Small robot firms and university groups building humanoids need ready-made muscles for the wrist, elbow and knee. They buy through robotics dealers, who stock spares and do simple service but open no motors. We want a set of three linear electric actuators: small, medium and large.

The wrist moves out of plane. Its 4 mm pins are clamped between 6 mm bosses, 5 mm apart, and each end must tilt 12° either way. Elbow and knee use hardened 12 h6 pins in forks 28 mm wide. The pins at the two ends stand at whatever angle the limb dictates.

The drive is the customer's, in the robot, and follows our instructions for stopping. The controller must read the force in the limb, and know the position at switch-on without a reference run. Grease and the parts that wear at the rod must be renewable with the motor left in place. The units work indoors, in dusty air up to 40 °C, under the robot's covers.

We have CNC turning and milling, grinding, presses, ovens and an assembly room. Our suppliers cast, forge, extrude, mould, cut sheet, coat metal, make circuit boards and sell precision drive parts.

| Target | Small | Medium | Large |
|---|---|---|---|
| Free stroke, mm | 50 | 75 | 100 |
| Force held indefinitely, N | 325 | 1,800 | 4,000 |
| Peak force, push or pull, N | 650 | 4,000 | 8,000 |
| Top speed, mm/s | 300 | 400 | 300 |
| Pin to pin, retracted, mm, at most | 200 | 260 | 310 |
| Body diameter without leads and their fittings, mm, at most | 50 | 70 | 70 |

| For the set | |
|---|---|
| Supply | 48 V DC |
| Mass | 5.5 kg at most |
| Rated load sinking after power loss | 25 mm/s at most |
| Volume | 200 sets a year |
| Works cost | €6,000 at most |

---

**What the limbs ask**

The hard cases are 8,000 N from a 70 mm body, and the short retracted lengths. Force held at standstill becomes heat, with only the housing to shed it. Each unit must also react the torque of whatever turns its screw, through joints that differ between wrist and knee.

**1. Put the motor round the screw**

A motor behind the screw adds its own length. On the large unit that is 84 mm of stack and 12 mm of coil ends, which takes 275 mm between pins to 371, against a limit of 310. A motor beside the screw needs 55 mm for itself and at least 32 mm for the screw's nut, so 87 mm against 70. I therefore put a frameless motor's magnets directly on a long turning nut, and the rod slides out of its front.

**2. An inverted roller screw**

With a long turning screw, the rod would be a tube wide enough to swallow it. Inverted, a short screw and eight rollers travel on the end of a slim rod, inside the long nut. The rollers share the load over many thread contacts. I order the screws for 4, 14 and 22 kN.

| | S | M | L |
|---|---|---|---|
| Screw diameter × lead, mm | 8 × 3 | 12 × 3 | 15 × 2 |
| Speed at the nut, rpm | 6,000 | 8,000 | 9,000 |
| Torque, rated / peak, N m | 0.23 / 0.42 | 1.10 / 2.41 | 1.77 / 3.51 |
| Motor diameter × stack, mm | 31 × 48 | 52 × 56 | 55 × 84 |

Torque is (force + seal and bush drag) × lead / (2π × efficiency). For L's peak that is 8,050 N × 2 mm / (2π × 0.73) = 3.51 N m. A 3 mm lead would need 4.8 N m even at 80% efficiency, so L gets the finer lead. The motors are ordered to these torques.

**3. One bearing takes the thrust**

The front bearing carries push and pull. A deep-groove 6902 serves S; four-point QJ1005 and QJ1006 bearings serve M and L, each in one bearing's width where an angular-contact pair needs two. The outer ring sits between a rib in the housing and the nose's flange, and a threaded retainer ring clamps both. The rear bearing floats against a wave washer, so the nut can grow as it warms.

L's housing is thinnest round its front thread: 8,000 N / [π/4 × (61² − 57.2²)] = 23 MPa, where 6061-T6 yields at about 240.

**4. Who holds the screw's torque**

Ball joints let the wrist tilt, but cannot stop the rod turning. S therefore has a rod 6.8 mm across flats in a square bronze bush. On M and L a keyed rod would need a different key position for every limb. Their round rods turn to suit the pins, and once pinned the rigid eyes pass the torque on. On L that costs little: 3.51 N m across two needle bearings 15.2 mm apart puts 231 N sideways on each, beside the 4,000 N it already carries along the rod.

L's rod is 12 mm. If all 375 mm between the extended pins were such a rod, it would buckle at 14.7 kN; a 10 mm rod would do so at 7.1 kN, below the peak. Its M8 × 1 thread sees 8,000 / 39.2 = 204 MPa from the load alone, so rods are 42CrMo4, hard-chromed where they slide. Tightening to 20 N m puts in some 320 MPa first, and fatigue must still be worked out.

**5. Heat decides the small materials**

I estimate that rated force puts 16, 31 and 40 W into the windings and warms the housings by 60 to 65 K, to about 105 °C in 40 °C air. The housing is aluminium, which spreads this heat. The stator is bonded in a seat 0.05 mm larger than itself, and the epoxy is cured at 120 °C. Aluminium shrinks more than steel, so the housing still squeezes the bond at 105 °C. Buffers are a 110 °C urethane, only 5 K above this estimate; if the test under covers runs hotter, their grade must change. Jackets and grommets are silicone.

**6. Soft ends to the stroke**

Retracted, a white ring meets the nose. On M and L it is urethane on a steel core, which lands after 0.7 mm of give. S's small jam nut cannot back a soft ring, so that one is acetal. Extended, a steel collar meets a urethane buffer.

**7. Position, force and loss of power**

L's stroke takes 50 turns, so an angle sensor alone cannot tell the position. A magnet in the nut's tail is read across 1 mm, and a turn counter stays awake on the drive's backup cell. A load cell of 1 kN (S) or 10 kN (M, L) sits between the rear cap and rear eye.

A brake would add length and mass. Instead, contacts in the drive that close without current short the three phases, and the motor slows the load.

**8. Cost: share, and avoid tooling**

M and L share rear cap, load cell, stem, eyes and needle bearings. One 28 mm encoder board serves all three. At 200 of each housing a year, casting dies would not repay themselves, and every bore would still need turning.

**Making**

- Housings, noses, caps, brackets and rotor spacers: turned aluminium, then drilled or milled where needed. Noses and caps are 7075 for their threads and thin lips; the others are 6061.
- Rods, eyes, stems, collars and cores: 42CrMo4, turned or milled, then plated or blackened. Rods are also ground.
- Retainer rings: turned 303 stainless. Locknuts: turned C45.
- Bushes, magnet plugs, buffers and stop rings: turned from bar; S's bush is then broached square. Wipers: laser-cut from 1 mm NBR sheet.
- Encoder board: etched and reflowed by a supplier.
- Bought: roller screws as matched sets, motors, bearings, load cells, magnets, connectors, fasteners and cable parts.

**Assembly**

1. Bond the stator in from the rear. Thread the motor and encoder cables out through the wall and pull their flanged grommets home from inside. Lace the motor's leads clear of the rotor.
2. Fit front bearing, locknut and magnets to the long nut, and slide this rotor in from the front on a brass mandrel.
3. Add spacer, rear bearing and magnet plug from the rear.
4. Build rod, collar and roller screw in the open, grease them, and run them into the nut.
5. Fit the nose with its bush, wiper and buffer (and L's with its cap), then the retainer ring.
6. Fit bracket and board, plug in the encoder, then add cap, load cell and, on M and L, stud and stem.
7. Add stop ring, jam nuts and both eyes, then the earth tag.

For service, the nose's set screw is slackened, and the front eye, its stop parts, the retainer ring and the nose come off. The spindle then runs out forward and the motor stays put. Once it is back, the position's zero is set again.

**Check against the brief**

| Target | Verdict |
|---|---|
| Stroke | Met: 50, 75, 100 mm between first touches |
| Held force | To be tested, for temperature under the robot's covers |
| Peak force | To be tested |
| Speed | To be tested under load at 48 V |
| Supply | Met: all three motors are ordered for 48 V |
| Dust, 40 °C air | To be tested |
| Volume | Not shown: 200 sets suit batch turning and milling, but machine hours and suppliers' deliveries must be added up |
| Retracted length | Met: 176, 231, 275 mm |
| Body diameter | Met: 41.5, 62, 63 mm |
| Pins and forks | Met: 4 mm bore in a ball 5 mm wide; 12 mm needle bearings in eyes 26 mm wide |
| Wrist tilt | Met: 16° |
| Force reading, position at switch-on | To be tested; position needs the backup cell |
| Service | Met: what wears at the rod sits on it or in the nose, and both come off forward |
| Mass | To be tested; estimated 4.6 kg |
| Sinking | To be tested; estimated under 20 mm/s |
| Works cost | Not costed; served by shared M and L parts, one board and no casting dies; quotes and hours must be summed against €6,000 before release |

Weak spots still open:

- The stops are meant for a sinking load, or peak force at rest; L's buffer then bears 8,000 N / 313 mm² = 26 MPa and needs a hot test. They do not take a full-speed run-in, where I estimate 19 J in M's rotor and 65 J in L's, so the drive must brake first. Our instructions must set where, as a power cut leaves some 15 mm of run-on.
- Without the drive's shorting contacts, a load runs the rod back freely, so our instructions must require them.
- An unpinned M or L rod turns instead of moving out, and must be held.
- Housings get too hot to touch and need the robot's covers. NBR lasts to about 100 °C, so the wiper must change to HNBR.
- S's acetal ring is heavily pressed under its jam nut: 650 N / 15 mm² = 43 MPa, above acetal's yield at 100 °C. It needs a wider steel washer behind it, then a warm test.

design.py (build123d, millimetres) builds the pieces and their assembly, and ends with product, the parts list, where each made piece names the folder of its shop programs. Its other words: bodies: what moves as one, the first standing still; joins: how the copies of a body hold; joints: a tree, each at 0 in the pose drawn; stops: copies that meet at the end of a range; couples: gears, screws, belts and cables; cables: drawn only; order: each copy with the way it comes from, and how far; show: about six seconds of the product at work; part_of: the larger machine; yearly: how many are made in a year; spec: the ratings, loads, sizes and flows of such a product; drives: what moves each axis. Part 1 of 2:

FILE: design.py
"""Three linear joint actuators, small (S), medium (M) and large (L).

In each, a frameless servo motor turns the long nut of an inverted planetary roller screw, and the rod slides out of the nose.
S hangs on ball joints, so its rod is square and its bush takes the screw's torque. M and L have round rods, which turn to suit
the limb's pins; once pinned, their rigid needle eyes hand that torque to the limb.
A unit's own z runs along its axis, from the housing's rear face toward the rod; its y points up. Angles about z: 0 right, 90 up.
"""

import math
from types import SimpleNamespace

from build123d import *


def three(**rows):
    return [SimpleNamespace(**{name: row[k] for name, row in rows.items()}) for k in range(3)]


S, M, L = UNITS = three(
    name=("S", "M", "L"),
    rear_x=(-157.9, 1.2, 132.2),
    rear_y=(106.6, 134.6, 146.5),
    yaw=(0.8, -0.6, 0.1),
    out=(15, 8, 23),
    rear_eye_turn=(180, -8, -36),
    front_eye_turn=(180, 62, 72),
    # Ratings
    stroke=(50, 75, 100),  # free travel, from one buffer's touch to the other's
    rated=(325, 1800, 4000),
    peak=(650, 4000, 8000),
    speed=(300, 400, 300),
    drag=(60, 40, 50),  # of wiper and bush, which the motor overcomes as well
    efficiency=(0.8, 0.8, 0.73),  # of roller screw and thrust bearing together
    # Housing
    length=(107, 135, 164),
    body_d=(34.5, 60, 61),
    band_d=(41.5, 62, 63),
    band_end=(23, 37, 38),
    cone_end=(29, 45, 44),
    front_d=(38, 60, 61),
    retainer_thread=(33, 52, 57),
    retainer_t=(4, 5, 6),
    cap_thread=(37, 58, 58),
    cap_t=(7, 10, 10),
    cap_pins=(13, 21, 21),  # radius of the holes for a pin spanner
    rib_t=(2.5, 3, 4),
    rib_bore=(24.5, 42, 49),
    room_d=(34, 54, 55.2),  # room for the motor's leads
    # Cable exits and earth screw; L's lie on the right, a little below the middle
    exit_angle=(180, 180, 330),
    encoder_exit=(10.5, 16.5, 16.5),
    motor_exit=(21.2, 26.5, 30),
    encoder_cable=(3, 4, 4),
    motor_cable=(4.5, 6, 7),
    phase_wire=(1.2, 2.1, 2.7),
    lead_bends=(  # of the motor's leads, from the wall inward: toward (0 the front, 90 round the axis) and angle
        ((0, 40), (100, 100), (270, 80)),
        ((35, 75), (155, 75), (300, 60)),
        ((80, 80), (205, 25), (300, 55)),
    ),
    earth_angle=(215, 180, 330),
    earth_z=(18, 55, 39),
    spot_deep=(0.4, 0.4, 0.6),  # of the earth tag's seat; L's lies on the cone
    # Nose
    nose_d=(22, 33, 43),
    nose_end=(116, 154, 198),
    boss_d=(24.3, 39.8, 45.8),
    lip_t=(1.5, 2.5, 3.5),
    wiper_d=(11, 13.5, 16.5),
    wiper_grip=(0.25, 0.35, 0.35),  # the rod squeezes it by 11 to 17%
    bush_d=(13, 16, 19),
    bush_len=(10, 10, 14),
    bush_screw=(4, 6, 8),
    bush_screw_z=(109, 146, 187),  # L's lies under the nose cap
    buffer_d=(15, 20, 25),
    buffer_t=(2, 4, 4),  # peak force squeezes it by a third
    # Rod
    rod_d=(8.6, 10, 12),
    ring_d=(15, 18, 22),
    ring_t=(3, 3.5, 3.5),
    core_d=(None, 13, 15),  # steel core of M's and L's stop ring
    core_flange=(None, 16, 19.5),
    stop_d=(11.2, 18.5, 23.5),  # the stop collar, which passes the crests of the nut's thread
    stop_t=(1.5, 2.5, 3.5),
    spigot_d=(5, 7, 9.5),
    spigot_thread=(4, 6, 8),
    spigot_pitch=(0.7, 1, 1),
    # Inverted planetary roller screw
    screw_d=(8, 12, 15),
    lead=(3, 3, 2),
    roller_d=(2, 4, 5),
    threads_len=(18, 20, 30),
    gear_w=(1.5, 2, 2),
    carrier_t=(1, 1.5, 2),
    carrier_bore=(6.6, 10, 12.5),
    nut_d=(16, 26, 32),
    nut_bore=(12.4, 20.5, 25.4),  # the root of its thread
    plug_seat=(12.6, 21, 26),  # a plain counterbore behind the thread
    collar_d=(19, 30, 36),
    collar_flats=(17, 27, 34),  # hold the nut while its locknut is tightened
    plug_bore=(9.4, 13, 16.5),
    # Bearings (bore, outside, width) and locknut
    thrust=((15, 28, 7), (25, 47, 12), (30, 55, 13)),
    thrust_name=("deep-groove ball bearing 6902", "four-point contact ball bearing QJ1005", "four-point contact ball bearing QJ1006"),
    steady=((15, 24, 5), (25, 37, 7), (30, 42, 7)),
    steady_name=("6802", "6805", "6806"),
    wave_t=(0.3, 0.5, 0.6),  # strip of the wave washer behind it
    locknut_d=(19, 31.5, 37.5),
    locknut_t=(5, 6, 7),
    locknut_pitch=(0.75, 1, 1),
    # Frameless motor
    stator_d=(31, 52, 55),
    stack_len=(48, 56, 84),
    coil_end=(4, 6, 6),
    yoke_t=(1.4, 2.6, 2.4),
    tooth_w=(2.4, 4, 4.6),
    magnet_t=(1.4, 2.2, 2.5),
    # Bearing bracket
    board_z=(12, 15, 15),
    bracket_end=(16, 21.5, 21.5),
    # Force sensor
    sensor_d=(17, 24, 24),
    sensor_len=(20, 19, 19),
    sensor_edge=(0.5, 1.5, 1.5),  # chamfer of its rear rim
    sensor_thread=(6, 10, 10),  # its stud in the cap
    sensor_tap=(6, 8, 8),  # its tapped hole behind
    ferrule_z=(9, 5, 5),
    ferrule_reach=(20, 37, 37),
    ferrule_angle=(180, 180, 325),
)

EDGE, LEAD_IN = 0.3, 0.5  # broken edges; chamfers that lead into a fit
ROOT, SHOULDER_EDGE = 0.2, 0.15  # small chamfers where a narrow shoulder carries the load: in the bore, on the rod
SLIP, GLUE, UNDERSIZE = 0.03, 0.05, 0.03  # on the diameter; the block eyes are reamed undersize for their drawn cups
FINE = 1  # pitch of the housing's, nose's, sensor's and eyes' threads
RELIEF_W, RELIEF = 2, 0.2  # thread reliefs: width, and what they clear on the diameter
BLEND = 4  # radius at both ends of the housing's cones
FRONT_BAND, FRONT_CONE = 11, 3  # S only
RECESS = 2  # the retainer ring lies this far inside the front face
FLANGE_T = 6  # the nose's flange
FLAT = 0.5  # depth of the flats under set screws
SET_SCREW, SET_PITCH, SET_SHORT = 2.5, 0.45, 3
UNDER = 270  # the set screws of bush, nose and bracket lie underneath
GROMMET_WALL, GROMMET_GRIP, GROMMET_LIP, GROMMET_FLANGE, GROMMET_T = 0.75, 0.2, 0.6, 1, 1  # lip outside the wall, flange inside
JACKET_IN, LEAD_BEND = 2.5, 3.7  # the motor cable's jacket ends this deep in the wall; its bundle of leads bends at so many core diameters
SPOT_D = 8  # bare seat of the earth tag
EARTH_SCREW, EARTH_PITCH, EARTH_LEN, EARTH_WASHER = 3, 0.5, 4, (3.2, 7, 0.5)  # DIN 137: bore, outside, pressed flat
WALL_T, WAVE_H, SKIRT_T, HUB_T = 3.4, 1.6, 1.8, 1.6  # bracket and its wave washer
CHIP_HOLE, NOTCH_W = 12, 8  # in the bracket
CHANNEL_LEN, CHANNEL_W, CHANNEL_DEEP = 30, 13, 0.8  # in the bracket, under all the copper of the board's underside
SPACER_T, SPACER_LIP, SPACER_GAP = 1.2, 1, 0.2  # its lip bears on the nut, and its end stays off the magnets
PIN_HOLE, PIN_DEEP = 4, 3  # for a pin spanner in the rear cap
NOTCH_D, NOTCH_DEEP = 3.2, 1  # for a hook spanner on the locknut
NOSE_AF, NOSE_FLATS = 30, 11  # spanner flats on M
SEAM, NOSE_THREAD = 180.5, 36  # where L's nose cap begins, and its thread
WIPER_T, WIPER_ROOM = 1, 1.4  # squeezed by the rod, it spreads into its room
BUFFER_SUNK, BUFFER_GRIP, BUFFER_CLEAR = 1.8, 0.2, 0.4  # in its recess; on the diameter there, and round the rod
BEAD_H, BEAD_W, BEAD_ROOM = 0.5, 0.8, 0.2  # the buffer's bead, and what its groove in the nose is wider and larger
RING_GIVE, RING_PAD, CORE_T, CORE_BORE = 0.7, 2, 1, 8.1  # the urethane behind the core's flange gives a third before the core lands
TAIL_ROOM = 1  # between the rod's tail and the magnet plug, with the stop ring fully squeezed
SQUARE, SQUARE_END, SQUARE_TAP = 6.8, 6.6, 12  # S's rod: across flats, its round end, the depth of its thread
PLAY = 0.06  # of the rod in its bush
ROLLERS, MODULE, CLIP_T, OVERHANG = 8, 0.25, 0.7, 1.4  # roller screw
THREAD_H, CARRIER_CLEAR, ROLLER_PIN = 0.44, 0.4, 0.4  # height of its threads in pitches; carrier to crests; a roller's journals to its diameter
SLOTS, POLES, SLEEVE_T, AIR_GAP, TIP_T, STAR_T = 12, 10, 0.15, 0.45, 0.8, 2  # motor
MAGNET_D, MAGNET_T, MAGNET_POCKET, MAGNET_BOSS, CHIP_T, READ_GAP = 6, 2.5, 6.1, 9, 1.2, 1  # encoder
BOARD_D, BOARD_T, BOARD_PITCH, BOARD_HOLE = 28, 1, 19, 2.2
SOCKET_X, SOCKET, PLUG_GRIP = 4.5, (4.25, 10, 2.9), 0.04  # JST SH pattern, eight ways
EYE_W, EYE_LEN, EYE_H, EYE_TOP, EYE_R, EYE_CORNER, EYE_MOUTH = 23.5, 26, 16, 30, 1.5, 2, 0.9  # block eye; EYE_H is to the pin
EYE_THREAD, EYE_STUD, STUD_POINT = 8, 7, 0.6  # rod and stud end 1 short of the needle cups
NEEDLE_BORE, NEEDLE_OD, NEEDLE_W, NEEDLE_D, NEEDLES, NEEDLE_WALL, NEEDLE_SUNK = 12, 16, 10, 1.5, 28, 0.5, 0.4  # HN1210
STEM_D, STEM_LEN, STEM_BORE = 14, 18.5, 8.2
STUD_LEN = 35  # the stud through the stem
SENSOR_TAP_DEEP = STUD_LEN - STEM_LEN - EYE_STUD  # the stud stops on this hole's floor
HOOK_HOLE, HOOK_Z, HOOK_ANGLE = 3, 3.5, -70  # hole for a hook spanner in M's and L's force sensor: from its rear face, and round from the ferrule
HOOK_DEEP = 3  # its front end has a second one, on the opposite side
# S's eyes: ball, its height over the sensor or the jam nuts, and the stud's thread, pitch and length
REAR_EYE = SimpleNamespace(d=20.5, h=23, thread=S.sensor_tap, pitch=FINE, stud=8)
FRONT_EYE = SimpleNamespace(d=16.5, h=9, thread=5, pitch=0.8, stud=14)
BALL_EYE_T, BALL_EYE_HOLE, BALL_EYE_SPOT = 4, 10, 0.5  # thickness, less than the ball's, which a fork clamps; hole in the bearing's shoulder; what the faces are milled over the ball's size
SHANK_D, SHANK_FROM, STUD_RELIEF = 8.5, 3.5, 1.5  # the rear eye's shank
GE_BORE, GE_OD, GE_BALL, GE_B, GE_C, GE_TILT = 4, 12, 8, 5, 3, 16  # spherical plain bearing GE4
FERRULE_D, SENSOR_CABLE, EARTH_WIRE, CORE_WIRE = 3.6, 3, 2.4, 0.6
TAG_T, TAG_RING, TAG_W, TAG_BEND, TAG_TAIL = 0.5, 5.5, 3, 3, 7.5
NUTS = {4: (7, 3.2), 6: (10, 5.2), 8: (13, 6.8)}  # ISO 4032: across flats, height
THIN_NUTS = {5: (8, 2.5), 8: (13, 4)}  # ISO 4035
PAN_HEADS = {2: (4, 1.6), 3: (5.6, 2.4)}  # ISO 7045: diameter, height

for u in UNITS:
    u.journal = u.thrust[0]
    u.retainer_z = u.length - RECESS - u.retainer_t
    u.flange_z = u.retainer_z - FLANGE_T
    u.thrust_z = u.flange_z - u.thrust[2]
    u.rib_z = u.thrust_z - u.rib_t
    u.stack_end = u.rib_z - u.coil_end - 1
    u.stack_z = u.stack_end - u.stack_len
    u.star_z = u.stack_z - u.coil_end - STAR_T + 0.5
    u.rotor_d = u.nut_d + 2 * (u.magnet_t + SLEEVE_T)
    u.stator_bore = u.rotor_d + 2 * AIR_GAP
    u.bracket_d = u.cap_thread - 1.2
    u.nut_z = u.board_z + WALL_T + WAVE_H
    u.steady_end = u.nut_z + u.steady[2]
    u.hub_d = u.steady[1] + 2 * HUB_T
    u.bracket_screw_z = (u.board_z + u.bracket_end) / 2
    u.nose_screw_z = u.flange_z + FLANGE_T / 4
    u.lip_z = u.nose_end - u.lip_t
    u.bush_end = u.lip_z - WIPER_ROOM
    u.bush_z = u.bush_end - u.bush_len
    u.floor_z = u.bush_z - BUFFER_SUNK  # the nose's inner face
    u.buffer_z = u.bush_z - u.buffer_t
    u.bead_d = u.buffer_d + 2 * BEAD_H
    u.groove_d, u.groove_z = u.bead_d + BEAD_ROOM, u.bush_z - BEAD_W - BEAD_ROOM
    u.nut_end = u.buffer_z - 1
    u.pitch = u.lead / (u.screw_d / u.roller_d)  # the screw has as many starts as it is thicker than a roller
    u.orbit_r = (u.screw_d + u.roller_d) / 2
    u.nut_crest = u.screw_d + 2 * u.roller_d - THREAD_H * u.pitch  # all that travels in the nut passes this
    u.carrier_d = round(u.nut_crest - CARRIER_CLEAR, 1)
    u.roller_len = u.threads_len + 2 * u.gear_w
    u.head_len = u.roller_len + 2 * (u.carrier_t + 0.1)
    u.screw_len = u.head_len + 2 * OVERHANG
    u.home_z = u.buffer_z - u.stroke  # the rod's shoulder, at home
    u.grip = u.stop_t + u.screw_len  # what the rod's nut clamps against the shoulder
    u.tail = u.grip + NUTS[u.spigot_thread][1] + 1  # from the rod's shoulder to its rear end
    u.plug_end = u.home_z - RING_GIVE - TAIL_ROOM - u.grip
    u.plug_floor = u.home_z - RING_GIVE - TAIL_ROOM - u.tail
    u.magnet_z = u.board_z + CHIP_T + READ_GAP
    u.shank_d = u.rod_d - (0 if u is S else PLAY)
    u.spigot_z = 2.5 - u.grip
    u.spigot_flat = u.spigot_thread / 2 + 0.05
    u.land = 0 if u is S else RING_GIVE  # the rod's front shoulder, ahead of the stop ring's rear face
    u.shank = u.nose_end - u.home_z + u.land
    u.ring_bore = SQUARE_END + 0.1 if u is S else u.core_d
    u.ring_seat = u.ring_t + 0.1  # the jam nut bears on steel, and leaves the ring free to give
    u.tip = u.ring_seat - u.land + (0 if u is S else THIN_NUTS[EYE_THREAD][1] + EYE_STUD)
    u.shoulder_z = u.home_z + u.out
    u.screw_mid = u.shoulder_z - u.stop_t - u.screw_len / 2
    u.ring_z = u.nose_end + u.out
    u.ring_pins = (1.6 if u is S else 2.5, (u.retainer_thread - FINE + u.boss_d) / 4)  # holes for a pin spanner: diameter, radius
    u.tilt = math.degrees(math.atan((u.band_d - u.front_d) / 2 / (u.length - u.band_end)))
    u.place = Pos(u.rear_x, u.rear_y, u.band_d / 2 + u.band_end * math.sin(math.radians(u.tilt))) * Rot(0, 0, u.yaw) * Rot(90 + u.tilt, 0, 0)

FROM_BASE = (Align.CENTER, Align.CENTER, Align.MIN)
FROM_TOP = (Align.CENTER, Align.CENTER, Align.MAX)


def section(*corners):
    """Half section of a turned piece. A corner is (diameter, z), (diameter, z, chamfer) or (diameter, z, 0, radius)."""
    with BuildSketch(Plane.XZ) as half:
        Polygon(*[(c[0] / 2, c[1]) for c in corners], align=None)
        for d, z, *edge in corners:
            corner = half.vertices().sort_by_distance((d / 2, z, 0))[0]
            if len(edge) == 1:
                chamfer(corner, edge[0])
            elif edge:
                fillet(corner, edge[1])
    return half.sketch


def ring_section(bore, outside, z0, z1, edge=EDGE):
    return section((bore, z0, edge), (outside, z0, edge), (outside, z1, edge), (bore, z1, edge))


def radial(angle, r, z):
    """A place on a round face, with its z pointing outward."""
    return Rot(0, 0, angle) * Pos(r, 0, z) * Rot(0, 90, 0)


def outside_d(u, z):
    down_cone = min(max((z - u.band_end) / (u.cone_end - u.band_end), 0), 1)
    return u.front_d if z > u.length - FRONT_BAND else u.band_d - down_cone * (u.band_d - u.body_d)


def drill_point(d):
    return d / 2 / math.tan(math.radians(59))


# ---------------------------------------------------------------- Housing and rear end


def housing_section(u):
    front = u.length - FRONT_BAND
    front_band = [(u.body_d, front - FRONT_CONE, 0, BLEND / 2), (u.front_d, front, 0, BLEND / 2)] if u is S else []
    seat, room_end = u.stator_d + GLUE, u.star_z - 3
    return section(
        (u.band_d, 0, LEAD_IN), (u.band_d, u.band_end, 0, BLEND), (u.body_d, u.cone_end, 0, BLEND), *front_band, (u.front_d, u.length, LEAD_IN),
        (u.retainer_thread, u.length), (u.retainer_thread, u.retainer_z),
        (u.retainer_thread + RELIEF, u.retainer_z), (u.retainer_thread + RELIEF, u.retainer_z - RELIEF_W),
        (u.thrust[1], u.retainer_z - RELIEF_W, EDGE), (u.thrust[1], u.thrust_z), (u.rib_bore, u.thrust_z, EDGE), (u.rib_bore, u.rib_z),
        (u.stator_d - 2, u.rib_z), (u.stator_d - 2, u.stack_end), (seat, u.stack_end), (seat, room_end + 3), (u.room_d, room_end),
        (u.room_d, u.bracket_end), (u.bracket_d, u.bracket_end), (u.bracket_d, u.cap_t + RELIEF_W, EDGE),
        (u.cap_thread + RELIEF, u.cap_t + RELIEF_W), (u.cap_thread + RELIEF, u.cap_t), (u.cap_thread, u.cap_t), (u.cap_thread, 0),
    )


def make_housing(u):
    with BuildPart() as housing:
        revolve(housing_section(u), Axis.Z)
        for z, cable in ((u.encoder_exit, u.encoder_cable), (u.motor_exit, u.motor_cable)):
            with Locations(radial(u.exit_angle, u.band_d / 2, z)):
                Cylinder(cable / 2 + GROMMET_WALL, u.band_d / 4, align=FROM_TOP, mode=Mode.SUBTRACT)
        with Locations(radial(u.earth_angle, outside_d(u, u.earth_z) / 2, u.earth_z)):
            Cylinder(SPOT_D / 2, 2 * u.spot_deep, mode=Mode.SUBTRACT)
        for screw, angle, z in ((EARTH_SCREW, u.earth_angle, u.earth_z), (SET_SCREW, UNDER, u.bracket_screw_z), (SET_SCREW, UNDER, u.nose_screw_z)):
            with Locations(radial(angle, outside_d(u, z) / 2, z)):
                Cylinder(screw / 2, u.band_d / 4, align=FROM_TOP, mode=Mode.SUBTRACT)
    return housing.part


def rear_cap_section(u):
    return section((u.sensor_thread, 0), (u.cap_thread, 0, LEAD_IN), (u.cap_thread, u.cap_t, LEAD_IN), (u.sensor_thread, u.cap_t))


def make_rear_cap(u):
    """Screws into the band and clamps the bracket; carries the force sensor"""
    with BuildPart() as cap:
        revolve(rear_cap_section(u), Axis.Z)
        with PolarLocations(u.cap_pins, 4):
            Cylinder(PIN_HOLE / 2, PIN_DEEP, align=FROM_BASE, mode=Mode.SUBTRACT)
    return cap.part


def bracket_section(u):
    pilot, floor, skirt = u.bracket_d - SLIP, u.board_z + WALL_T, u.bracket_d - 2 * SKIRT_T
    return section(
        (skirt, u.cap_t, EDGE), (pilot, u.cap_t, EDGE), (pilot, u.bracket_end, SHOULDER_EDGE), (u.hub_d, u.bracket_end), (u.hub_d, u.steady_end, EDGE),
        (u.steady[1] + 0.01, u.steady_end, LEAD_IN), (u.steady[1] + 0.01, floor), (CHIP_HOLE, floor), (CHIP_HOLE, u.board_z), (skirt, u.board_z),
    )


def make_bracket(u):
    """Holds the rear bearing on one side and the encoder board on the other"""
    with BuildPart() as bracket:
        revolve(bracket_section(u), Axis.Z)
        with BuildSketch(Plane.XY.rotated((0, 0, u.exit_angle))):  # way for the encoder cable
            with Locations((u.hub_d / 2 + 0.5 + NOTCH_W, 0)):
                SlotOverall(2 * NOTCH_W, NOTCH_W)
        extrude(amount=u.steady_end, mode=Mode.SUBTRACT)
        with BuildSketch(Plane.XY.offset(u.board_z)):  # the board rests only beside this, where it has no copper
            SlotOverall(CHANNEL_LEN, CHANNEL_W, rotation=u.exit_angle)
        extrude(amount=CHANNEL_DEEP, mode=Mode.SUBTRACT)
        with Locations(radial(UNDER, u.bracket_d / 2 - FLAT, 0)):
            Box(2 * u.steady_end, u.bracket_d, 2 * FLAT, align=FROM_BASE, mode=Mode.SUBTRACT)
        with PolarLocations(BOARD_PITCH / 2, 2, u.exit_angle + 90):  # M2
            Cylinder(1, u.nut_z, align=FROM_BASE, mode=Mode.SUBTRACT)
    return bracket.part


def make_encoder_board():
    """One board for all three sizes; the sensor chip hangs under it"""
    with BuildPart() as board:
        Cylinder(BOARD_D / 2, BOARD_T, align=FROM_BASE)
        with PolarLocations(BOARD_PITCH / 2, 2, 90):
            Hole(BOARD_HOLE / 2)
    return board.part


def stem_section():
    return ring_section(STEM_BORE, STEM_D, 0, STEM_LEN)


def make_stem():
    """A sleeve, which its stud clamps between the force sensor and the rear eye."""
    with BuildPart() as stem:
        revolve(stem_section(), Axis.Z)
    return stem.part


def make_block_eye():
    """Stands on z = 0, with its pin along y. The bore takes two HN1210 needle bearings."""
    r = EYE_W / 2
    with BuildPart() as eye:
        with BuildSketch(Plane.XZ):
            with BuildLine():
                Polyline((-r, EYE_TOP - r), (-r, 0), (r, 0), (r, EYE_TOP - r))
                ThreePointArc((r, EYE_TOP - r), (0, EYE_TOP), (-r, EYE_TOP - r))
            make_face()
            fillet(vertices().group_by(Axis.Y)[0], EYE_CORNER)
        extrude(amount=EYE_LEN / 2, both=True)
        fillet(eye.faces().filter_by(Axis.Y).edges(), EYE_R)
        with Locations(Location((0, 0, EYE_H), (90, 0, 0))):
            Cylinder((NEEDLE_OD - UNDERSIZE) / 2, EYE_LEN, mode=Mode.SUBTRACT)
        chamfer(eye.edges().filter_by(GeomType.CIRCLE).filter_by(lambda e: abs(e.radius - NEEDLE_OD / 2) < 0.1), EYE_MOUTH)
        Cylinder(EYE_THREAD / 2, EYE_H, align=FROM_BASE, mode=Mode.SUBTRACT)
    return eye.part


def ball_eye_section(eye):
    """The blank: a ball, and a stud below z = 0. The rear eye has a shank between them, with a shoulder."""
    neck, core = SHANK_D - 1, eye.thread - 1.4 * eye.pitch
    shank = [(eye.thread, -STUD_RELIEF), (core, -STUD_RELIEF), (core, 0), (neck, 0), (neck, SHANK_FROM - LEAD_IN), (SHANK_D, SHANK_FROM)] if eye is REAR_EYE else []
    root = SHANK_D if shank else eye.thread
    meet, top = eye.h - math.sqrt(eye.d**2 - root**2) / 2, eye.h + eye.d / 2
    with BuildSketch(Plane.XZ) as half:
        with BuildLine():
            Polyline([(d / 2, z) for d, z in ((0, top), (0, -eye.stud), (eye.thread - 2 * LEAD_IN, -eye.stud), (eye.thread, LEAD_IN - eye.stud), *shank, (root, meet))])
            ThreePointArc((root / 2, meet), (eye.d / 2, eye.h), (0, top))
        make_face()
    return half.sketch


def make_ball_eye(eye):
    """One of S's eyes. A GE4 spherical plain bearing goes in from +y, against a shoulder."""
    faces = [Pos(0, 0, eye.h) * Rot(side, 0, 0) * Pos(0, 0, BALL_EYE_T / 2) for side in (-90, 90)]
    with BuildPart() as head:
        revolve(ball_eye_section(eye), Axis.Z)
        with Locations(*faces):
            Cylinder((eye.d + BALL_EYE_SPOT) / 2, eye.d, align=FROM_BASE, mode=Mode.SUBTRACT)
        with Locations(faces[0]):
            CounterBoreHole(BALL_EYE_HOLE / 2, (GE_OD + GLUE) / 2, (BALL_EYE_T + GE_C) / 2, eye.d)
        chamfer(head.edges().filter_by(GeomType.CIRCLE).filter_by(lambda e: e.radius < GE_OD / 2 + GLUE and abs(abs(e.arc_center.Y) - BALL_EYE_T / 2) < 0.01), EDGE)
    return head.part


# ---------------------------------------------------------------- Nose


def nose_section(u):
    pilot, face, room_end = u.thrust[1] - SLIP, u.length - RECESS, u.flange_z + u.locknut_t + 1
    if u is L:  # a threaded spigot, whose end the nose cap seats on
        core = NOSE_THREAD - 1.4 * FINE
        front = [(u.nose_d, SEAM, EDGE), (core, SEAM), (core, SEAM + RELIEF_W), (NOSE_THREAD, SEAM + RELIEF_W), (NOSE_THREAD, u.lip_z, LEAD_IN), (u.wiper_d, u.lip_z, EDGE)]
    else:
        hole = u.rod_d + 0.5
        front = [(u.nose_d, u.nose_end, LEAD_IN), (hole, u.nose_end), (hole, u.lip_z), (u.wiper_d, u.lip_z)]
    return section(
        (u.rib_bore, u.flange_z), (pilot, u.flange_z, EDGE), (pilot, u.retainer_z, EDGE), (u.boss_d, u.retainer_z), (u.boss_d, face, EDGE), (u.nose_d, face),
        *front,
        (u.wiper_d, u.bush_end), (u.bush_d, u.bush_end), (u.bush_d, u.bush_z, EDGE),
        (u.groove_d, u.bush_z), (u.groove_d, u.groove_z), (u.buffer_d, u.groove_z), (u.buffer_d, u.floor_z, EDGE),
        (u.nut_d + 1, u.floor_z), (u.nut_d + 1, room_end), (u.locknut_d + 1.2, room_end), (u.locknut_d + 1.2, u.flange_z + 1), (u.rib_bore, u.flange_z + 1),
    )


def make_nose(u):
    with BuildPart() as nose:
        revolve(nose_section(u), Axis.Z)
        with Locations(radial(UNDER, u.thrust[1] / 2 - FLAT, u.flange_z)):
            Box(2 * FLANGE_T, u.thrust[1], 2 * FLAT, align=FROM_BASE, mode=Mode.SUBTRACT)
        with Locations(radial(UNDER, u.nose_d / 2, u.bush_screw_z)):  # set screw of the guide bush
            Cylinder(SET_SCREW / 2, u.nose_d / 2, align=FROM_TOP, mode=Mode.SUBTRACT)
        if u is M:
            with Locations(*[radial(angle, NOSE_AF / 2, u.nose_end) for angle in (90, 270)]):
                Box(2 * NOSE_FLATS, u.nose_d, u.nose_d - NOSE_AF, align=FROM_BASE, mode=Mode.SUBTRACT)
    return nose.part


def nose_cap_section():
    rim, lip, hole = SEAM + 0.1, L.lip_z, L.rod_d + 0.5
    return section(
        (NOSE_THREAD, rim), (L.nose_d, rim, EDGE), (L.nose_d, L.nose_end, LEAD_IN), (hole, L.nose_end), (hole, lip),
        (NOSE_THREAD + RELIEF, lip), (NOSE_THREAD + RELIEF, lip - 2 * RELIEF_W), (NOSE_THREAD, lip - 2 * RELIEF_W),
    )


def make_nose_cap():
    """Closes L's nose over the wiper."""
    with BuildPart() as cap:
        revolve(nose_cap_section(), Axis.Z)
    return cap.part


def retainer_section(u):
    return ring_section(u.boss_d + 0.2, u.retainer_thread, 0, u.retainer_t, LEAD_IN)


def make_retainer(u):
    """The pale ring in the front face: it clamps the nose and the thrust bearing's outer ring."""
    with BuildPart() as ring:
        revolve(retainer_section(u), Axis.Z)
        with Locations((0, 0, u.retainer_t)):
            with PolarLocations(u.ring_pins[1], 2, 90):
                Cylinder(u.ring_pins[0] / 2, u.retainer_t / 2, align=FROM_TOP, mode=Mode.SUBTRACT)
    return ring.part


def guide_bush_section(u):
    bore, outside = SQUARE if u is S else u.rod_d, u.bush_d - SLIP
    ends = () if u is S else (EDGE,)
    return section((bore, 0, *ends), (outside, 0, EDGE), (outside, u.bush_len, EDGE), (bore, u.bush_len, *ends))


def make_guide_bush(u):
    """Guides the rod, and on S keeps it from turning. Only a set screw holds it, so that it and the wiper can be renewed"""
    with BuildPart() as bush:
        revolve(guide_bush_section(u), Axis.Z)
        if u is S:
            with BuildSketch():
                RectangleRounded(SQUARE + PLAY, SQUARE + PLAY, LEAD_IN)
            extrude(amount=u.bush_len, mode=Mode.SUBTRACT)
        with Locations(radial(UNDER, u.bush_d / 2 - FLAT, 0)):
            Box(2 * u.bush_len, u.bush_d, 2 * FLAT, align=FROM_BASE, mode=Mode.SUBTRACT)
    return bush.part


def wiper_sketch(u):
    with BuildSketch() as hole:
        Circle(u.rod_d / 2 - u.wiper_grip)
        if u is S:
            Rectangle(SQUARE - 2 * u.wiper_grip, SQUARE - 2 * u.wiper_grip, mode=Mode.INTERSECT)
    with BuildSketch() as wiper:
        Circle(u.wiper_d / 2)
        add(hole.sketch, mode=Mode.SUBTRACT)
    return wiper.sketch


def make_wiper(u):
    with BuildPart() as wiper:
        extrude(wiper_sketch(u), WIPER_T, dir=(0, 0, 1))
    return wiper.part


def buffer_section(u):
    bore, outside, bead_z = u.rod_d + BUFFER_CLEAR, u.buffer_d + BUFFER_GRIP, u.buffer_t - BEAD_W
    return section((bore, 0, EDGE), (outside, 0, EDGE), (outside, bead_z), (u.bead_d, bead_z), (u.bead_d, u.buffer_t, LEAD_IN), (bore, u.buffer_t, EDGE))


def make_buffer(u):
    """A urethane washer, 95 Shore A, whose bead snaps into the nose behind the bush. It cushions the stop collar at the end of the stroke"""
    with BuildPart() as buffer:
        revolve(buffer_section(u), Axis.Z)
    return buffer.part


# ---------------------------------------------------------------- Rotor and rod


def locknut_section(u):
    return section((u.journal, 0), (u.locknut_d, 0, EDGE), (u.locknut_d, u.locknut_t, EDGE), (u.journal, u.locknut_t))


def make_locknut(u):
    """Clamps the thrust bearing's inner ring on the long nut"""
    with BuildPart() as nut:
        revolve(locknut_section(u), Axis.Z)
        with Locations((0, 0, u.locknut_t / 2)):
            with PolarLocations((u.locknut_d + NOTCH_D) / 2 - NOTCH_DEEP, 4):
                Cylinder(NOTCH_D / 2, u.locknut_t, align=FROM_BASE, mode=Mode.SUBTRACT)
    return nut.part


def spacer_section(u):
    bore, outside, lip, end = u.nut_d + 0.1, u.nut_d + 2 * SPACER_T, u.steady_end + SPACER_LIP, u.stack_z - SPACER_GAP
    return section(
        (u.journal + 0.1, u.steady_end, SHOULDER_EDGE), (outside, u.steady_end, SHOULDER_EDGE), (outside, end, SHOULDER_EDGE), (bore, end, EDGE), (bore, lip), (u.journal + 0.1, lip),
    )


def make_rotor_spacer(u):
    with BuildPart() as spacer:  # the rear bearing's shoulder; it stops on the nut's step
        revolve(spacer_section(u), Axis.Z)
    return spacer.part


def plug_section(u):
    seat, floor = u.plug_seat - GLUE, u.magnet_z + MAGNET_T
    return section(
        (0, floor), (MAGNET_POCKET, floor), (MAGNET_POCKET, u.magnet_z), (MAGNET_BOSS, u.magnet_z, EDGE), (MAGNET_BOSS, u.nut_z - 1),
        (u.journal - 0.6, u.nut_z - 1, EDGE), (u.journal - 0.6, u.nut_z), (seat, u.nut_z), (seat, u.plug_end, LEAD_IN),
        (u.plug_bore, u.plug_end), (u.plug_bore, u.plug_floor), (0, u.plug_floor),
    )


def make_magnet_plug(u):
    """Closes the nut's rear end, carries the encoder magnet, and is hollow for the rod's nut"""
    with BuildPart() as plug:
        revolve(plug_section(u), Axis.Z)
    return plug.part


def rod_section(u):
    """z = 0 is the shoulder that the stop collar and the roller screw are clamped against."""
    spigot, end = u.spigot_d - SLIP, u.shank + u.tip
    if u is S:
        floor = end - SQUARE_TAP - 2
        front = [(SQUARE_END, u.shank), (SQUARE_END, end), (FRONT_EYE.thread, end), (FRONT_EYE.thread, end - SQUARE_TAP), (4.2, end - SQUARE_TAP), (4.2, floor), (0, floor - drill_point(4.2))]
    else:
        front = [(EYE_THREAD, u.shank), (EYE_THREAD, end, STUD_POINT), (0, end)]
    return section(
        (0, -u.tail), (u.spigot_thread, -u.tail, LEAD_IN), (u.spigot_thread, u.spigot_z - 1), (spigot, u.spigot_z), (spigot, 0),
        (u.shank_d, 0, SHOULDER_EDGE), (u.shank_d, u.shank, SHOULDER_EDGE), *front,
    )


def make_rod(u):
    with BuildPart() as rod:
        revolve(rod_section(u), Axis.Z)
        with Locations(radial(UNDER, u.spigot_flat, -u.grip / 2 - 1)):  # flat that carries the screw's torque
            Box(u.grip, u.rod_d, u.rod_d, align=FROM_BASE, mode=Mode.SUBTRACT)
        if u is S:
            with Locations(*[radial(angle, SQUARE / 2, u.shank / 2) for angle in range(0, 360, 90)]):
                Box(u.shank + 2, u.rod_d, u.rod_d, align=FROM_BASE, mode=Mode.SUBTRACT)
    return rod.part


def stop_collar_section(u):
    return section((u.spigot_d, 0), (u.stop_d, 0), (u.stop_d, u.stop_t, EDGE), (u.spigot_d, u.stop_t, ROOT))


def make_stop_collar(u):
    """Meets the buffer at the end of the stroke, so that rollers and carriers meet nothing"""
    with BuildPart() as collar:
        revolve(stop_collar_section(u), Axis.Z)
    return collar.part


def stop_core_section(u):
    flange = [(u.core_d, RING_PAD), (u.core_flange, RING_PAD), (u.core_flange, RING_PAD + CORE_T), (u.core_d, RING_PAD + CORE_T)]
    return section((CORE_BORE, u.land, ROOT), (u.core_d, u.land, ROOT), *flange, (u.core_d, u.ring_seat), (CORE_BORE, u.ring_seat))


def make_stop_core(u):
    """Backs M's or L's stop ring, which is wider than the jam nut, and lands on the nose only once the ring has given"""
    with BuildPart() as core:
        revolve(stop_core_section(u), Axis.Z)
    return core.part


def stop_ring_section(u):
    groove = [] if u is S else [(u.ring_bore, RING_PAD + CORE_T), (u.core_flange, RING_PAD + CORE_T), (u.core_flange, RING_PAD), (u.ring_bore, RING_PAD)]
    return section((u.ring_bore, 0, EDGE), (u.ring_d, 0, LEAD_IN), (u.ring_d, u.ring_t, LEAD_IN), (u.ring_bore, u.ring_t), *groove)


def make_stop_ring(u):
    """The white ring that meets the nose when the rod is home: acetal on S; on M and L urethane, 95 Shore A, stretched over its core."""
    with BuildPart() as ring:
        revolve(stop_ring_section(u), Axis.Z)
    return ring.part


# ---------------------------------------------------------------- Bought: roller screw
# A matched, ground set. The threads of screw and rollers are drawn as rings, and the nut's as a plain bore at its root
# The rollers' thread runs on through their timing teeth, which so pass the nut's crests; it is left off there


def thread_ribs(u, d, phase):
    steps = round(2 * u.threads_len / u.pitch)
    return [(d + THREAD_H * u.pitch * (-1) ** (k + phase), u.threads_len * (k / steps - 0.5)) for k in range(steps + 1)]


def timing_teeth(d, turn):
    count, r = round(d / MODULE), d / 2
    with BuildSketch() as teeth:
        with PolarLocations(r, count, turn):
            Polygon((-1.6 * MODULE, -0.8 * MODULE), (0.6 * MODULE, -0.2 * MODULE), (0.6 * MODULE, 0.2 * MODULE), (-1.6 * MODULE, 0.8 * MODULE), align=None)
    return teeth.sketch


def make_long_nut(u):
    step, thread_z = u.steady_end + SPACER_LIP, u.plug_end + LEAD_IN
    with BuildPart() as nut:
        revolve(section(
            (u.plug_seat, u.nut_z, EDGE), (u.journal, u.nut_z, EDGE), (u.journal, step), (u.nut_d, step), (u.nut_d, u.stack_end),
            (u.collar_d, u.stack_end), (u.collar_d, u.thrust_z), (u.journal, u.thrust_z), (u.journal, u.nut_end, EDGE), (u.nut_bore, u.nut_end, EDGE),
            (u.nut_bore, thread_z), (u.plug_seat, thread_z),
        ), Axis.Z)
        with Locations(*[radial(angle, u.collar_flats / 2, (u.stack_end + u.thrust_z) / 2) for angle in (0, 180)]):
            Box(u.thrust_z - u.stack_end - 2, u.collar_d, u.collar_d, align=FROM_BASE, mode=Mode.SUBTRACT)
    return nut.part


def make_screw(u):
    """The short screw, hollow with a flat for the rod, and a timing gear at each end."""
    root, end, clip, gear, ribs = u.screw_d - 2.4 * MODULE, u.screw_len / 2, u.head_len / 2, u.roller_len / 2 + 0.1, u.threads_len / 2
    half = [(root, ribs), (root, gear), (u.carrier_bore - 0.05, gear), (u.carrier_bore - 0.05, clip), (u.carrier_bore - 0.5, clip),
            (u.carrier_bore - 0.5, clip + CLIP_T), (u.carrier_bore - 0.05, clip + CLIP_T), (u.carrier_bore - 0.05, end), (0, end)]
    with BuildPart() as screw:
        revolve(section(*[(d, -z) for d, z in half[::-1]], *thread_ribs(u, u.screw_d, 0), *half), Axis.Z)
        for z in (ribs + 0.1, 0.1 - gear):
            extrude(Pos(0, 0, z) * timing_teeth(u.screw_d, 0), u.gear_w - 0.1, dir=(0, 0, 1))
        with BuildSketch():
            Circle(u.spigot_d / 2)
            with Locations((0, -u.spigot_flat - SLIP)):
                Rectangle(u.spigot_d, u.spigot_d, align=(Align.CENTER, Align.MAX), mode=Mode.SUBTRACT)
        extrude(amount=end, both=True, mode=Mode.SUBTRACT)
        revolve(section((0, end), (u.spigot_d, end), (u.spigot_d, end - 2), (0, end - 2 - u.spigot_d / 2)), Axis.Z, mode=Mode.SUBTRACT)  # leads the rod onto the flat
        chamfer(screw.faces().sort_by(Axis.Z)[-1].inner_wires()[0].edges(), EDGE)
    return screw.part


def make_roller(u):
    root, gear, ribs = u.roller_d - 2.4 * MODULE, u.roller_len / 2, u.threads_len / 2
    half = [(root, ribs), (root, gear), (ROLLER_PIN * u.roller_d, gear), (ROLLER_PIN * u.roller_d, gear + u.carrier_t), (0, gear + u.carrier_t)]
    with BuildPart() as roller:
        revolve(section(*[(d, -z) for d, z in half[::-1]], *thread_ribs(u, u.roller_d - 0.02, 1), *half), Axis.Z)
        for z in (ribs + 0.1, -gear):
            extrude(Pos(0, 0, z) * timing_teeth(u.roller_d, 180 * MODULE / u.roller_d), u.gear_w - 0.1, dir=(0, 0, 1))
    return roller.part


def make_carrier(u):
    with BuildPart() as carrier:
        with BuildSketch():
            Circle(u.carrier_d / 2)
            Circle(u.carrier_bore / 2, mode=Mode.SUBTRACT)
            with PolarLocations(u.orbit_r, ROLLERS):
                Circle(ROLLER_PIN * u.roller_d / 2 + 0.02, mode=Mode.SUBTRACT)
        extrude(amount=u.carrier_t / 2, both=True)
    return carrier.part


def make_carrier_clip(u):
    with BuildPart() as clip:
        with BuildSketch():
            Circle(u.carrier_bore * 0.61)
            Circle(u.carrier_bore / 2 - 0.25, mode=Mode.SUBTRACT)
            Rectangle(u.carrier_bore, 1, align=(Align.MIN, Align.CENTER), mode=Mode.SUBTRACT)
        extrude(amount=CLIP_T / 2, both=True)
    return clip.part


# ---------------------------------------------------------------- Bought: frameless motor


def make_stator_stack(u):
    bore, yoke = u.stator_bore / 2, u.stator_d / 2 - u.yoke_t
    with BuildPart() as stack:
        revolve(section((2 * yoke, 0), (u.stator_d, 0), (u.stator_d, u.stack_len, EDGE), (2 * yoke, u.stack_len)), Axis.Z)
        with BuildSketch():
            Circle(bore + TIP_T)
            with PolarLocations((bore + yoke) / 2 + 0.2, SLOTS):
                Rectangle(yoke - bore, u.tooth_w)
            Circle(bore, mode=Mode.SUBTRACT)
            with PolarLocations(bore, SLOTS, 180 / SLOTS):
                Rectangle(3 * TIP_T, u.tooth_w / 3, mode=Mode.SUBTRACT)
        extrude(amount=u.stack_len)
    return stack.part


def make_stator_winding(u):
    """A coil round each tooth, and the ring that connects them at the rear."""
    half = math.pi / SLOTS
    inner, outer = u.stator_bore / 2 + TIP_T + 0.1, (u.stator_d / 2 - u.yoke_t - 0.1) * math.cos(half)
    with BuildPart() as coil:
        for r in (inner, outer):
            with BuildSketch(Plane.YZ.offset(r)):
                with Locations((0, u.stack_len / 2)):
                    RectangleRounded(2 * r * math.tan(half) - 0.3, u.stack_len + 2 * u.coil_end, 0.7 * r * math.tan(half))
        loft()
        Box(u.stator_d, u.tooth_w, u.stack_len, align=FROM_BASE, mode=Mode.SUBTRACT)
    with BuildPart() as winding:
        with PolarLocations(0, SLOTS):
            add(coil.part)
        revolve(ring_section(2 * inner + 0.6, 2 * outer - 0.6, u.star_z - u.stack_z, u.star_z - u.stack_z + STAR_T), Axis.Z)
    return winding.part


def make_rotor_magnets(u):
    outer = u.rotor_d / 2 - SLEEVE_T
    with BuildPart() as magnets:
        with BuildSketch():
            Circle(outer)
            Circle((u.nut_d + GLUE) / 2, mode=Mode.SUBTRACT)
            with PolarLocations(outer, POLES):
                Rectangle(1.6 * u.magnet_t, u.magnet_t / 2, mode=Mode.SUBTRACT)
        extrude(amount=u.stack_len)
    return magnets.part


def make_magnet_sleeve(u):
    with BuildPart() as sleeve:
        Cylinder(u.rotor_d / 2, u.stack_len, align=FROM_BASE)
        Hole(u.rotor_d / 2 - SLEEVE_T)
    return sleeve.part


# ---------------------------------------------------------------- Bought: bearings and joints


def ball_size(bearing):
    return (bearing[0] + bearing[1]) / 2, (bearing[1] - bearing[0]) * 0.27


def make_bearing_ring(bearing, outer):
    (bore, outside, width), (pitch, ball) = bearing, ball_size(bearing)
    d0, d1 = (pitch + 0.6 * ball, outside) if outer else (bore, pitch - 0.6 * ball)
    with BuildPart() as ring:
        revolve(ring_section(d0, d1, 0, width), Axis.Z)
        with Locations((0, 0, width / 2)):
            Torus(pitch / 2, ball / 2 + 0.02, mode=Mode.SUBTRACT)
    return ring.part


def make_bearing_balls(bearing):
    width, (pitch, ball) = bearing[2], ball_size(bearing)
    with BuildPart() as balls:
        revolve(section(*[(pitch + 0.35 * ball * i, width / 2 + 0.2 * ball * k) for i, k in ((-1, -1), (1, -1), (1, 1), (-1, 1))]), Axis.Z)  # cage
        with Locations((0, 0, width / 2)):
            with PolarLocations(pitch / 2, round(2 * pitch / ball)):
                Sphere(ball / 2, rotation=(0, 0, 90))
    return balls.part


def make_wave_washer(u):
    outer, t = u.steady[1] / 2 - 0.4, u.wave_t
    wave = (WAVE_H + 0.1 - t) / 2
    rim = lambda r: Edge.make_spline([(r * math.cos(a), r * math.sin(a), wave + wave * math.cos(3 * a)) for a in [math.radians(10 * k) for k in range(36)]], periodic=True)
    with BuildPart() as washer:
        extrude(Face.make_surface_from_curves(rim(0.87 * outer), rim(outer)), amount=t, dir=(0, 0, 1))
    return washer.part


def make_needle_cup():
    with BuildPart() as cup:
        Cylinder(NEEDLE_OD / 2, NEEDLE_W)
        fillet(cup.edges().filter_by(GeomType.CIRCLE), 0.8 * NEEDLE_WALL)
        Cylinder(NEEDLE_OD / 2 - NEEDLE_WALL, NEEDLE_W - 2 * NEEDLE_WALL, mode=Mode.SUBTRACT)
        Cylinder(NEEDLE_BORE / 2 + 0.2 * NEEDLE_D, NEEDLE_W, mode=Mode.SUBTRACT)  # the lips keep the needles in
    return cup.part


def make_needles():
    """A full complement, for a heavy load that only rocks."""
    middle, room = (NEEDLE_BORE + NEEDLE_D) / 2, NEEDLE_W - 2 * NEEDLE_WALL
    with BuildPart() as needles:
        Cylinder(middle + 0.1 * NEEDLE_D, room - 0.2)
        Cylinder(middle - 0.1 * NEEDLE_D, room, mode=Mode.SUBTRACT)
        with PolarLocations(middle, NEEDLES):
            Cylinder(NEEDLE_D / 2 - 0.01, room - 0.4 * NEEDLE_D - 0.6)
    return needles.part


def make_joint_ball():
    with BuildPart() as ball:
        Sphere(GE_BALL / 2)
        Box(GE_BALL, GE_BALL, GE_B, mode=Mode.INTERSECT)
        Cylinder(GE_BORE / 2, GE_B, mode=Mode.SUBTRACT)
    return ball.part


def make_joint_race():
    with BuildPart() as race:
        revolve(ring_section(GE_BORE, GE_OD, -GE_C / 2, GE_C / 2), Axis.Z)
        Sphere(GE_BALL / 2 + 0.03, mode=Mode.SUBTRACT)
    return race.part


# ---------------------------------------------------------------- Bought: sensors, fasteners, cable parts


def make_force_sensor(u):
    """Its front face lies on z = 0, with a stud for the cap; behind it has a tapped hole."""
    back = -u.sensor_len
    with BuildPart() as sensor:
        revolve(section(
            (0, u.cap_t), (u.sensor_thread, u.cap_t, LEAD_IN), (u.sensor_thread, 0), (u.sensor_d, 0, LEAD_IN), (u.sensor_d, back, u.sensor_edge),
            (u.sensor_tap, back), (u.sensor_tap, back + SENSOR_TAP_DEEP), (0, back + SENSOR_TAP_DEEP),
        ), Axis.Z)
        with Locations(radial(0, u.ferrule_reach, -u.ferrule_z)):
            Cylinder(FERRULE_D / 2, u.ferrule_reach - u.sensor_tap, align=FROM_TOP)
        if u is not S:
            with Locations(radial(HOOK_ANGLE, u.sensor_d / 2, back + HOOK_Z), radial(HOOK_ANGLE + 180, u.sensor_d / 2, -HOOK_Z)):
                Cylinder(HOOK_HOLE / 2, HOOK_DEEP, align=FROM_TOP, mode=Mode.SUBTRACT)
    return sensor.part


def make_encoder_magnet():
    with BuildPart() as magnet:
        Cylinder(MAGNET_D / 2, MAGNET_T, align=FROM_BASE)
        chamfer(magnet.edges().filter_by(GeomType.CIRCLE), 0.2)
    return magnet.part


def make_encoder_socket():
    deep, wide, high = SOCKET
    with BuildPart() as socket:
        Box(deep, wide, high, align=FROM_BASE)
        with Locations((0.6, 0, high / 2 + 0.1)):
            Box(deep - 1.2, wide - 1, high - 1, mode=Mode.SUBTRACT)
    return socket.part


def make_encoder_plug():
    deep, wide, high = SOCKET
    with BuildPart() as plug:
        with Locations((0.6, 0, high / 2 + 0.1)):
            Box(deep - 1.2, wide - 1 + PLUG_GRIP, high - 1)
        with Locations((deep / 2 + 1, 0, high / 2 + 0.1)):
            Box(2, wide, high - 0.4)
    return plug.part


def make_stud():
    with BuildPart() as stud:
        Cylinder(EYE_THREAD / 2, STUD_LEN, align=FROM_TOP)
        chamfer(stud.edges().filter_by(GeomType.CIRCLE), STUD_POINT)
    return stud.part


def make_nut(thread, sizes):
    flats, high = sizes[thread]
    with BuildPart() as nut:
        with BuildSketch():
            RegularPolygon(flats / 2, 6, major_radius=False)
        extrude(amount=high)
        corner = flats * 1.16
        revolve(section((thread, 0), (corner, 0, (corner - flats) / 2), (corner, high, (corner - flats) / 2), (thread, high)), Axis.Z, mode=Mode.INTERSECT)
    return nut.part


def make_pan_screw(thread, length):
    d, high = PAN_HEADS[thread]
    with BuildPart() as screw:
        revolve(section((0, -length), (thread, -length, 0.12 * thread), (thread, 0), (d, 0), (d, high, 0, high / 2), (0, high)), Axis.Z)
        with Locations((0, 0, high)):
            with PolarLocations(0, 2, angular_range=180):
                Box(0.55 * d, 0.13 * d, 1.1 * high, mode=Mode.SUBTRACT)
    return screw.part


def make_set_screw(length):
    with BuildPart() as screw:
        revolve(section((0, -length), (SET_SCREW, -length, EDGE), (SET_SCREW, 0), (0, 0)), Axis.Z)
        with BuildSketch():
            RegularPolygon(0.65, 6, major_radius=False)
        extrude(amount=-1.2, mode=Mode.SUBTRACT)
    return screw.part

def make_earth_washer():
    bore, outside, flat = EARTH_WASHER
    with BuildPart() as washer:
        Cylinder(outside / 2, flat, align=FROM_BASE)
        Hole(bore / 2)
    return washer.part


def make_earth_tag():
    with BuildPart() as tag:
        Cylinder(TAG_RING / 2, TAG_T, align=FROM_BASE)
        Box(TAG_BEND, TAG_W, TAG_T, align=(Align.MIN, Align.CENTER, Align.MIN))
        with Locations(Location((TAG_BEND, 0, 0), (0, -45, 0))):
            Box(TAG_TAIL, TAG_W, TAG_T, align=(Align.MIN, Align.CENTER, Align.MIN))
        Cylinder(EARTH_WASHER[0] / 2, 4 * TAG_T, mode=Mode.SUBTRACT)
    return tag.part


def grommet_deep(u, cable, room_d):
    """From the housing's outside to where the flange bears on the round wall inside."""
    return u.band_d / 2 - math.sqrt((room_d / 2) ** 2 - (cable / 2 + GROMMET_WALL + GROMMET_FLANGE) ** 2)


def make_grommet(u, cable, room_d):
    """A strain relief, moulded onto the jacket. It snaps in from inside, and its flange takes a pull; z = 0 is the housing's outside."""
    hole, wall = cable + 2 * GROMMET_WALL, -grommet_deep(u, cable, room_d)
    neck, lip, flange = hole + GROMMET_GRIP, hole + 2 * GROMMET_LIP, hole + 2 * GROMMET_FLANGE
    with BuildPart() as grommet:
        revolve(section(
            (cable, wall - GROMMET_T), (flange, wall - GROMMET_T), (flange, wall), (neck, wall), (neck, 0), (lip, 0), (lip, GROMMET_T, 0.8 * GROMMET_T), (cable, GROMMET_T),
        ), Axis.Z)
    return grommet.part


def make_cable_tie(bundle, width, tail):
    """Closed round z, with its head and tail toward x."""
    t = width / 4
    with BuildPart() as tie:
        with Locations((bundle / 2 + width / 2 + 0.3, 0, 0)):
            Box(width + 0.4, 1.5 * width, 1.5 * width)
        fillet(tie.edges(), t)
        Cylinder(bundle / 2 + t, width)
        Box(bundle / 2 + width + tail, t, width, align=(Align.MIN, Align.CENTER, Align.CENTER))
        Cylinder(bundle / 2, 2 * width, mode=Mode.SUBTRACT)
    return tie.part


# ---------------------------------------------------------------- Where the pieces sit


def at(u, z=0, turn=0):
    return u.place * Pos(0, 0, z) * Rot(0, 0, turn)


def on(u, angle, r, z):
    return u.place * radial(angle, r, z)


def point(place, x=0, y=0, z=0):
    return [round(v, 3) for v in (place * Pos(x, y, z)).position]


def way(place, x=0, y=0, z=0):
    return [round(v, 6) for v in (place * Pos(x, y, z)).position - place.position]


for u in UNITS:
    u.at_board = at(u, u.board_z, u.exit_angle) * Rot(180, 0, 0)
    u.at_socket = u.at_board * Pos(SOCKET_X, 0, BOARD_T)
    u.at_board_screws = [u.at_board * Pos(0, side * BOARD_PITCH / 2, BOARD_T) for side in (-1, 1)]
    u.at_rollers = [at(u, u.screw_mid, 360 * k / ROLLERS) * Pos(u.orbit_r, 0, 0) * Rot(0, 0, 360 * k / ROLLERS * u.screw_d / u.roller_d) for k in range(ROLLERS)]
    u.at_carriers = [at(u, u.screw_mid + side * (u.head_len - u.carrier_t) / 2) for side in (-1, 1)]
    u.at_clips = [at(u, u.screw_mid + side * (u.head_len + CLIP_T) / 2) for side in (-1, 1)]
    u.at_rod_nut = at(u, u.shoulder_z - u.grip - NUTS[u.spigot_thread][1])
    u.at_set_screws = [on(u, UNDER, u.bracket_d / 2 - FLAT + SET_SHORT, u.bracket_screw_z), on(u, UNDER, u.thrust[1] / 2 - FLAT + SET_SHORT, u.nose_screw_z)]
    u.at_bush_screw = on(u, UNDER, u.bush_d / 2 - FLAT + u.bush_screw, u.bush_screw_z)
    u.at_earth = on(u, u.earth_angle, outside_d(u, u.earth_z) / 2 - u.spot_deep, u.earth_z) * Rot(0, 0, 180)
    u.at_tag = u.at_earth * Pos(0, 0, EARTH_WASHER[2])
    u.at_encoder_exit = on(u, u.exit_angle, u.band_d / 2, u.encoder_exit)
    u.at_motor_exit = on(u, u.exit_angle, u.band_d / 2, u.motor_exit)
    u.at_ferrule = at(u, 0, u.ferrule_angle) * radial(0, u.ferrule_reach, -u.ferrule_z)
    u.at_stem = at(u, -u.sensor_len, u.rear_eye_turn) * Rot(0, 180, 0)
    if u is S:
        jam = THIN_NUTS[FRONT_EYE.thread][1]
        u.at_jam_nuts = [at(u, u.ring_z + u.tip + k * jam, 20 * k) for k in range(2)]
        u.at_eyes = [u.at_stem, at(u, u.ring_z + u.tip + 2 * jam, u.front_eye_turn)]
        u.at_balls = [place * Pos(0, 0, eye.h) * Rot(-90, 0, 0) for place, eye in zip(u.at_eyes, (REAR_EYE, FRONT_EYE))]
    else:
        u.at_jam_nuts = [at(u, u.ring_z + u.ring_seat, 15)]
        u.at_eyes = [u.at_stem * Pos(0, 0, STEM_LEN), at(u, u.ring_z + u.land + u.tip - EYE_STUD, u.front_eye_turn)]
        u.at_needles = [eye * Pos(0, 0, EYE_H) * Rot(side, 0, 0) * Pos(0, 0, EYE_LEN / 2 - NEEDLE_SUNK - NEEDLE_W / 2) for eye in u.at_eyes for side in (-90, 90)]

# Cable ties: bundle, width, tail; then x, y, the hank's heading and where the head points
S.ties = [(19, 3.6, 0, -199.5, 50.5, -3, 185), (18, 3.6, 0, -200, 34.5, -3, 340)]
M.ties = [(21, 4.8, 5, -62.5, 69, -12, 165), (18, 4.8, 8, -65.5, 16, -15, 155)]
L.ties = [(20, 4.8, 0, 182, 64, 12, 200), (22, 4.8, 9, 191, 14, 10, 25)]


S.runs = {
    "motor": [
        (-187, 87, 20), (-202, 96, 17), (-209, 94, 14), (-213, 88, 11), (-209, 68, 7), (-203, 43, 5), (-206, 30, 5), (-214, 16, 3),
        (-212, 4, 3), (-205, -2, 3), (-197, -2, 3), (-192, 4, 4), (-191, 16, 5), (-197, 37, 4), (-195, 67, 4), (-193, 89, 5),
        (-196, 95, 8), (-201, 96, 11), (-207, 91, 12), (-208, 81, 14), (-203, 62, 15), (-202, 40, 15), (-204, 16, 17), (-204, 5, 15),
        (-199, 0, 11), (-193, 1, 10), (-190, 5, 11), (-190, 15, 13), (-197, 29, 14), (-197, 47, 16), (-192, 70, 21), (-191, 90, 23),
        (-191, 110, 22), (-191, 144, 22),
    ],
    "encoder": [
        (-189, 101, 20), (-200, 106, 20), (-209, 104, 18), (-216, 94, 16), (-216, 78, 14), (-208, 56, 13), (-206, 42, 13), (-209, 29, 12),
        (-220, 12, 11), (-219, 2, 9), (-214, -1, 8), (-209, -1, 8), (-203, 5, 9), (-199, 22, 10), (-197, 56, 12), (-195, 88, 15),
        (-198, 110, 17), (-201, 144, 19),
    ],
    "sensor": [
        (-191, 111, 18), (-204, 103, 10), (-209, 93, 6), (-206, 73, 6), (-200, 47, 8), (-203, 28, 7), (-206, 10, 6), (-202, -1, 8),
        (-196, -4, 11), (-191, -1, 15), (-190, 4, 17), (-194, 18, 17), (-193, 29, 15), (-194, 43, 13), (-189, 62, 17), (-184, 77, 19),
        (-187, 92, 16), (-194, 101, 14), (-199, 102, 11), (-203, 98, 8), (-205, 84, 8), (-204, 56, 10), (-205, 32, 10), (-209, 5, 14),
        (-217, -26, 13),
    ],
    "earth": [
        (-186, 75, 3), (-189, 68, 4), (-194, 47, 9), (-195, 23, 8), (-198, 10, 10), (-203, 7, 12), (-209, 8, 11), (-213, 15, 10),
        (-212, 23, 9), (-207, 38, 8), (-207, 53, 10), (-206, 61, 16), (-200, 74, 24), (-194, 81, 26), (-188, 81, 24), (-187, 79, 21),
        (-187, 71, 16), (-192, 48, 11), (-192, 22, 10),
    ],
}
M.runs = {
    "motor": [
        (-41, 104, 29), (-51, 90, 26), (-59, 74, 17), (-60, 58, 14), (-61, 26, 12), (-59, 0, 10), (-56, -30, 5), (-60, -41, 4),
        (-69, -45, 3), (-78, -43, 5), (-86, -36, 6), (-88, -25, 4), (-83, -7, 4), (-74, 4, 6), (-66, 15, 4), (-62, 39, 5),
        (-60, 69, 5), (-50, 90, 4), (-46, 101, 6), (-50, 110, 8), (-59, 113, 11), (-66, 110, 14), (-71, 99, 16), (-69, 81, 17),
        (-66, 56, 16), (-67, 22, 15), (-73, -10, 17), (-79, -25, 18), (-86, -41, 15), (-102, -57, 14), (-129, -73, 13),
    ],
    "encoder": [
        (-45, 113, 31), (-57, 100, 29), (-62, 81, 25), (-62, 64, 19), (-62, 30, 17), (-64, -6, 14), (-67, -40, 12), (-71, -46, 11),
        (-76, -48, 9), (-81, -44, 10), (-83, -37, 11), (-84, -30, 8), (-83, -18, 9), (-73, -5, 7), (-65, 4, 8), (-60, 17, 6),
        (-57, 47, 7), (-55, 71, 9), (-44, 95, 9), (-43, 110, 9), (-52, 126, 7), (-60, 128, 7), (-68, 124, 8), (-75, 112, 10),
        (-74, 90, 12), (-70, 70, 12), (-70, 38, 12), (-72, 14, 12), (-78, -11, 13), (-77, -27, 14), (-78, -43, 17), (-73, -66, 16),
    ],
    "sensor": [
        (-45, 136, 30), (-54, 123, 23), (-56, 105, 14), (-59, 84, 12), (-64, 60, 12), (-65, 26, 11), (-68, 5, 7), (-69, -9, 5),
        (-67, -31, 9), (-69, -47, 7), (-73, -50, 5), (-78, -49, 2), (-83, -43, 2), (-84, -29, 3), (-78, -8, 3), (-75, 8, 3),
        (-71, 16, 5), (-67, 36, 5), (-66, 66, 4), (-71, 94, 3), (-70, 110, 3), (-64, 115, 3), (-56, 115, 3), (-51, 109, 4),
        (-50, 98, 7), (-53, 86, 9), (-66, 71, 9), (-70, 53, 8), (-68, 29, 10), (-69, 13, 9), (-76, -10, 10), (-83, -28, 12),
        (-87, -40, 11), (-96, -60, 11),
    ],
    "earth": [
        (-40, 72, 28), (-47, 75, 23), (-53, 73, 18), (-54, 65, 15), (-55, 48, 18), (-59, 27, 23), (-64, 5, 22), (-67, -21, 18),
        (-75, -43, 14), (-81, -47, 12), (-90, -46, 6), (-97, -42, 6), (-100, -35, 7), (-96, -24, 9), (-80, 2, 9), (-70, 26, 7),
        (-65, 43, 9), (-55, 67, 12), (-48, 73, 14),
    ],
}
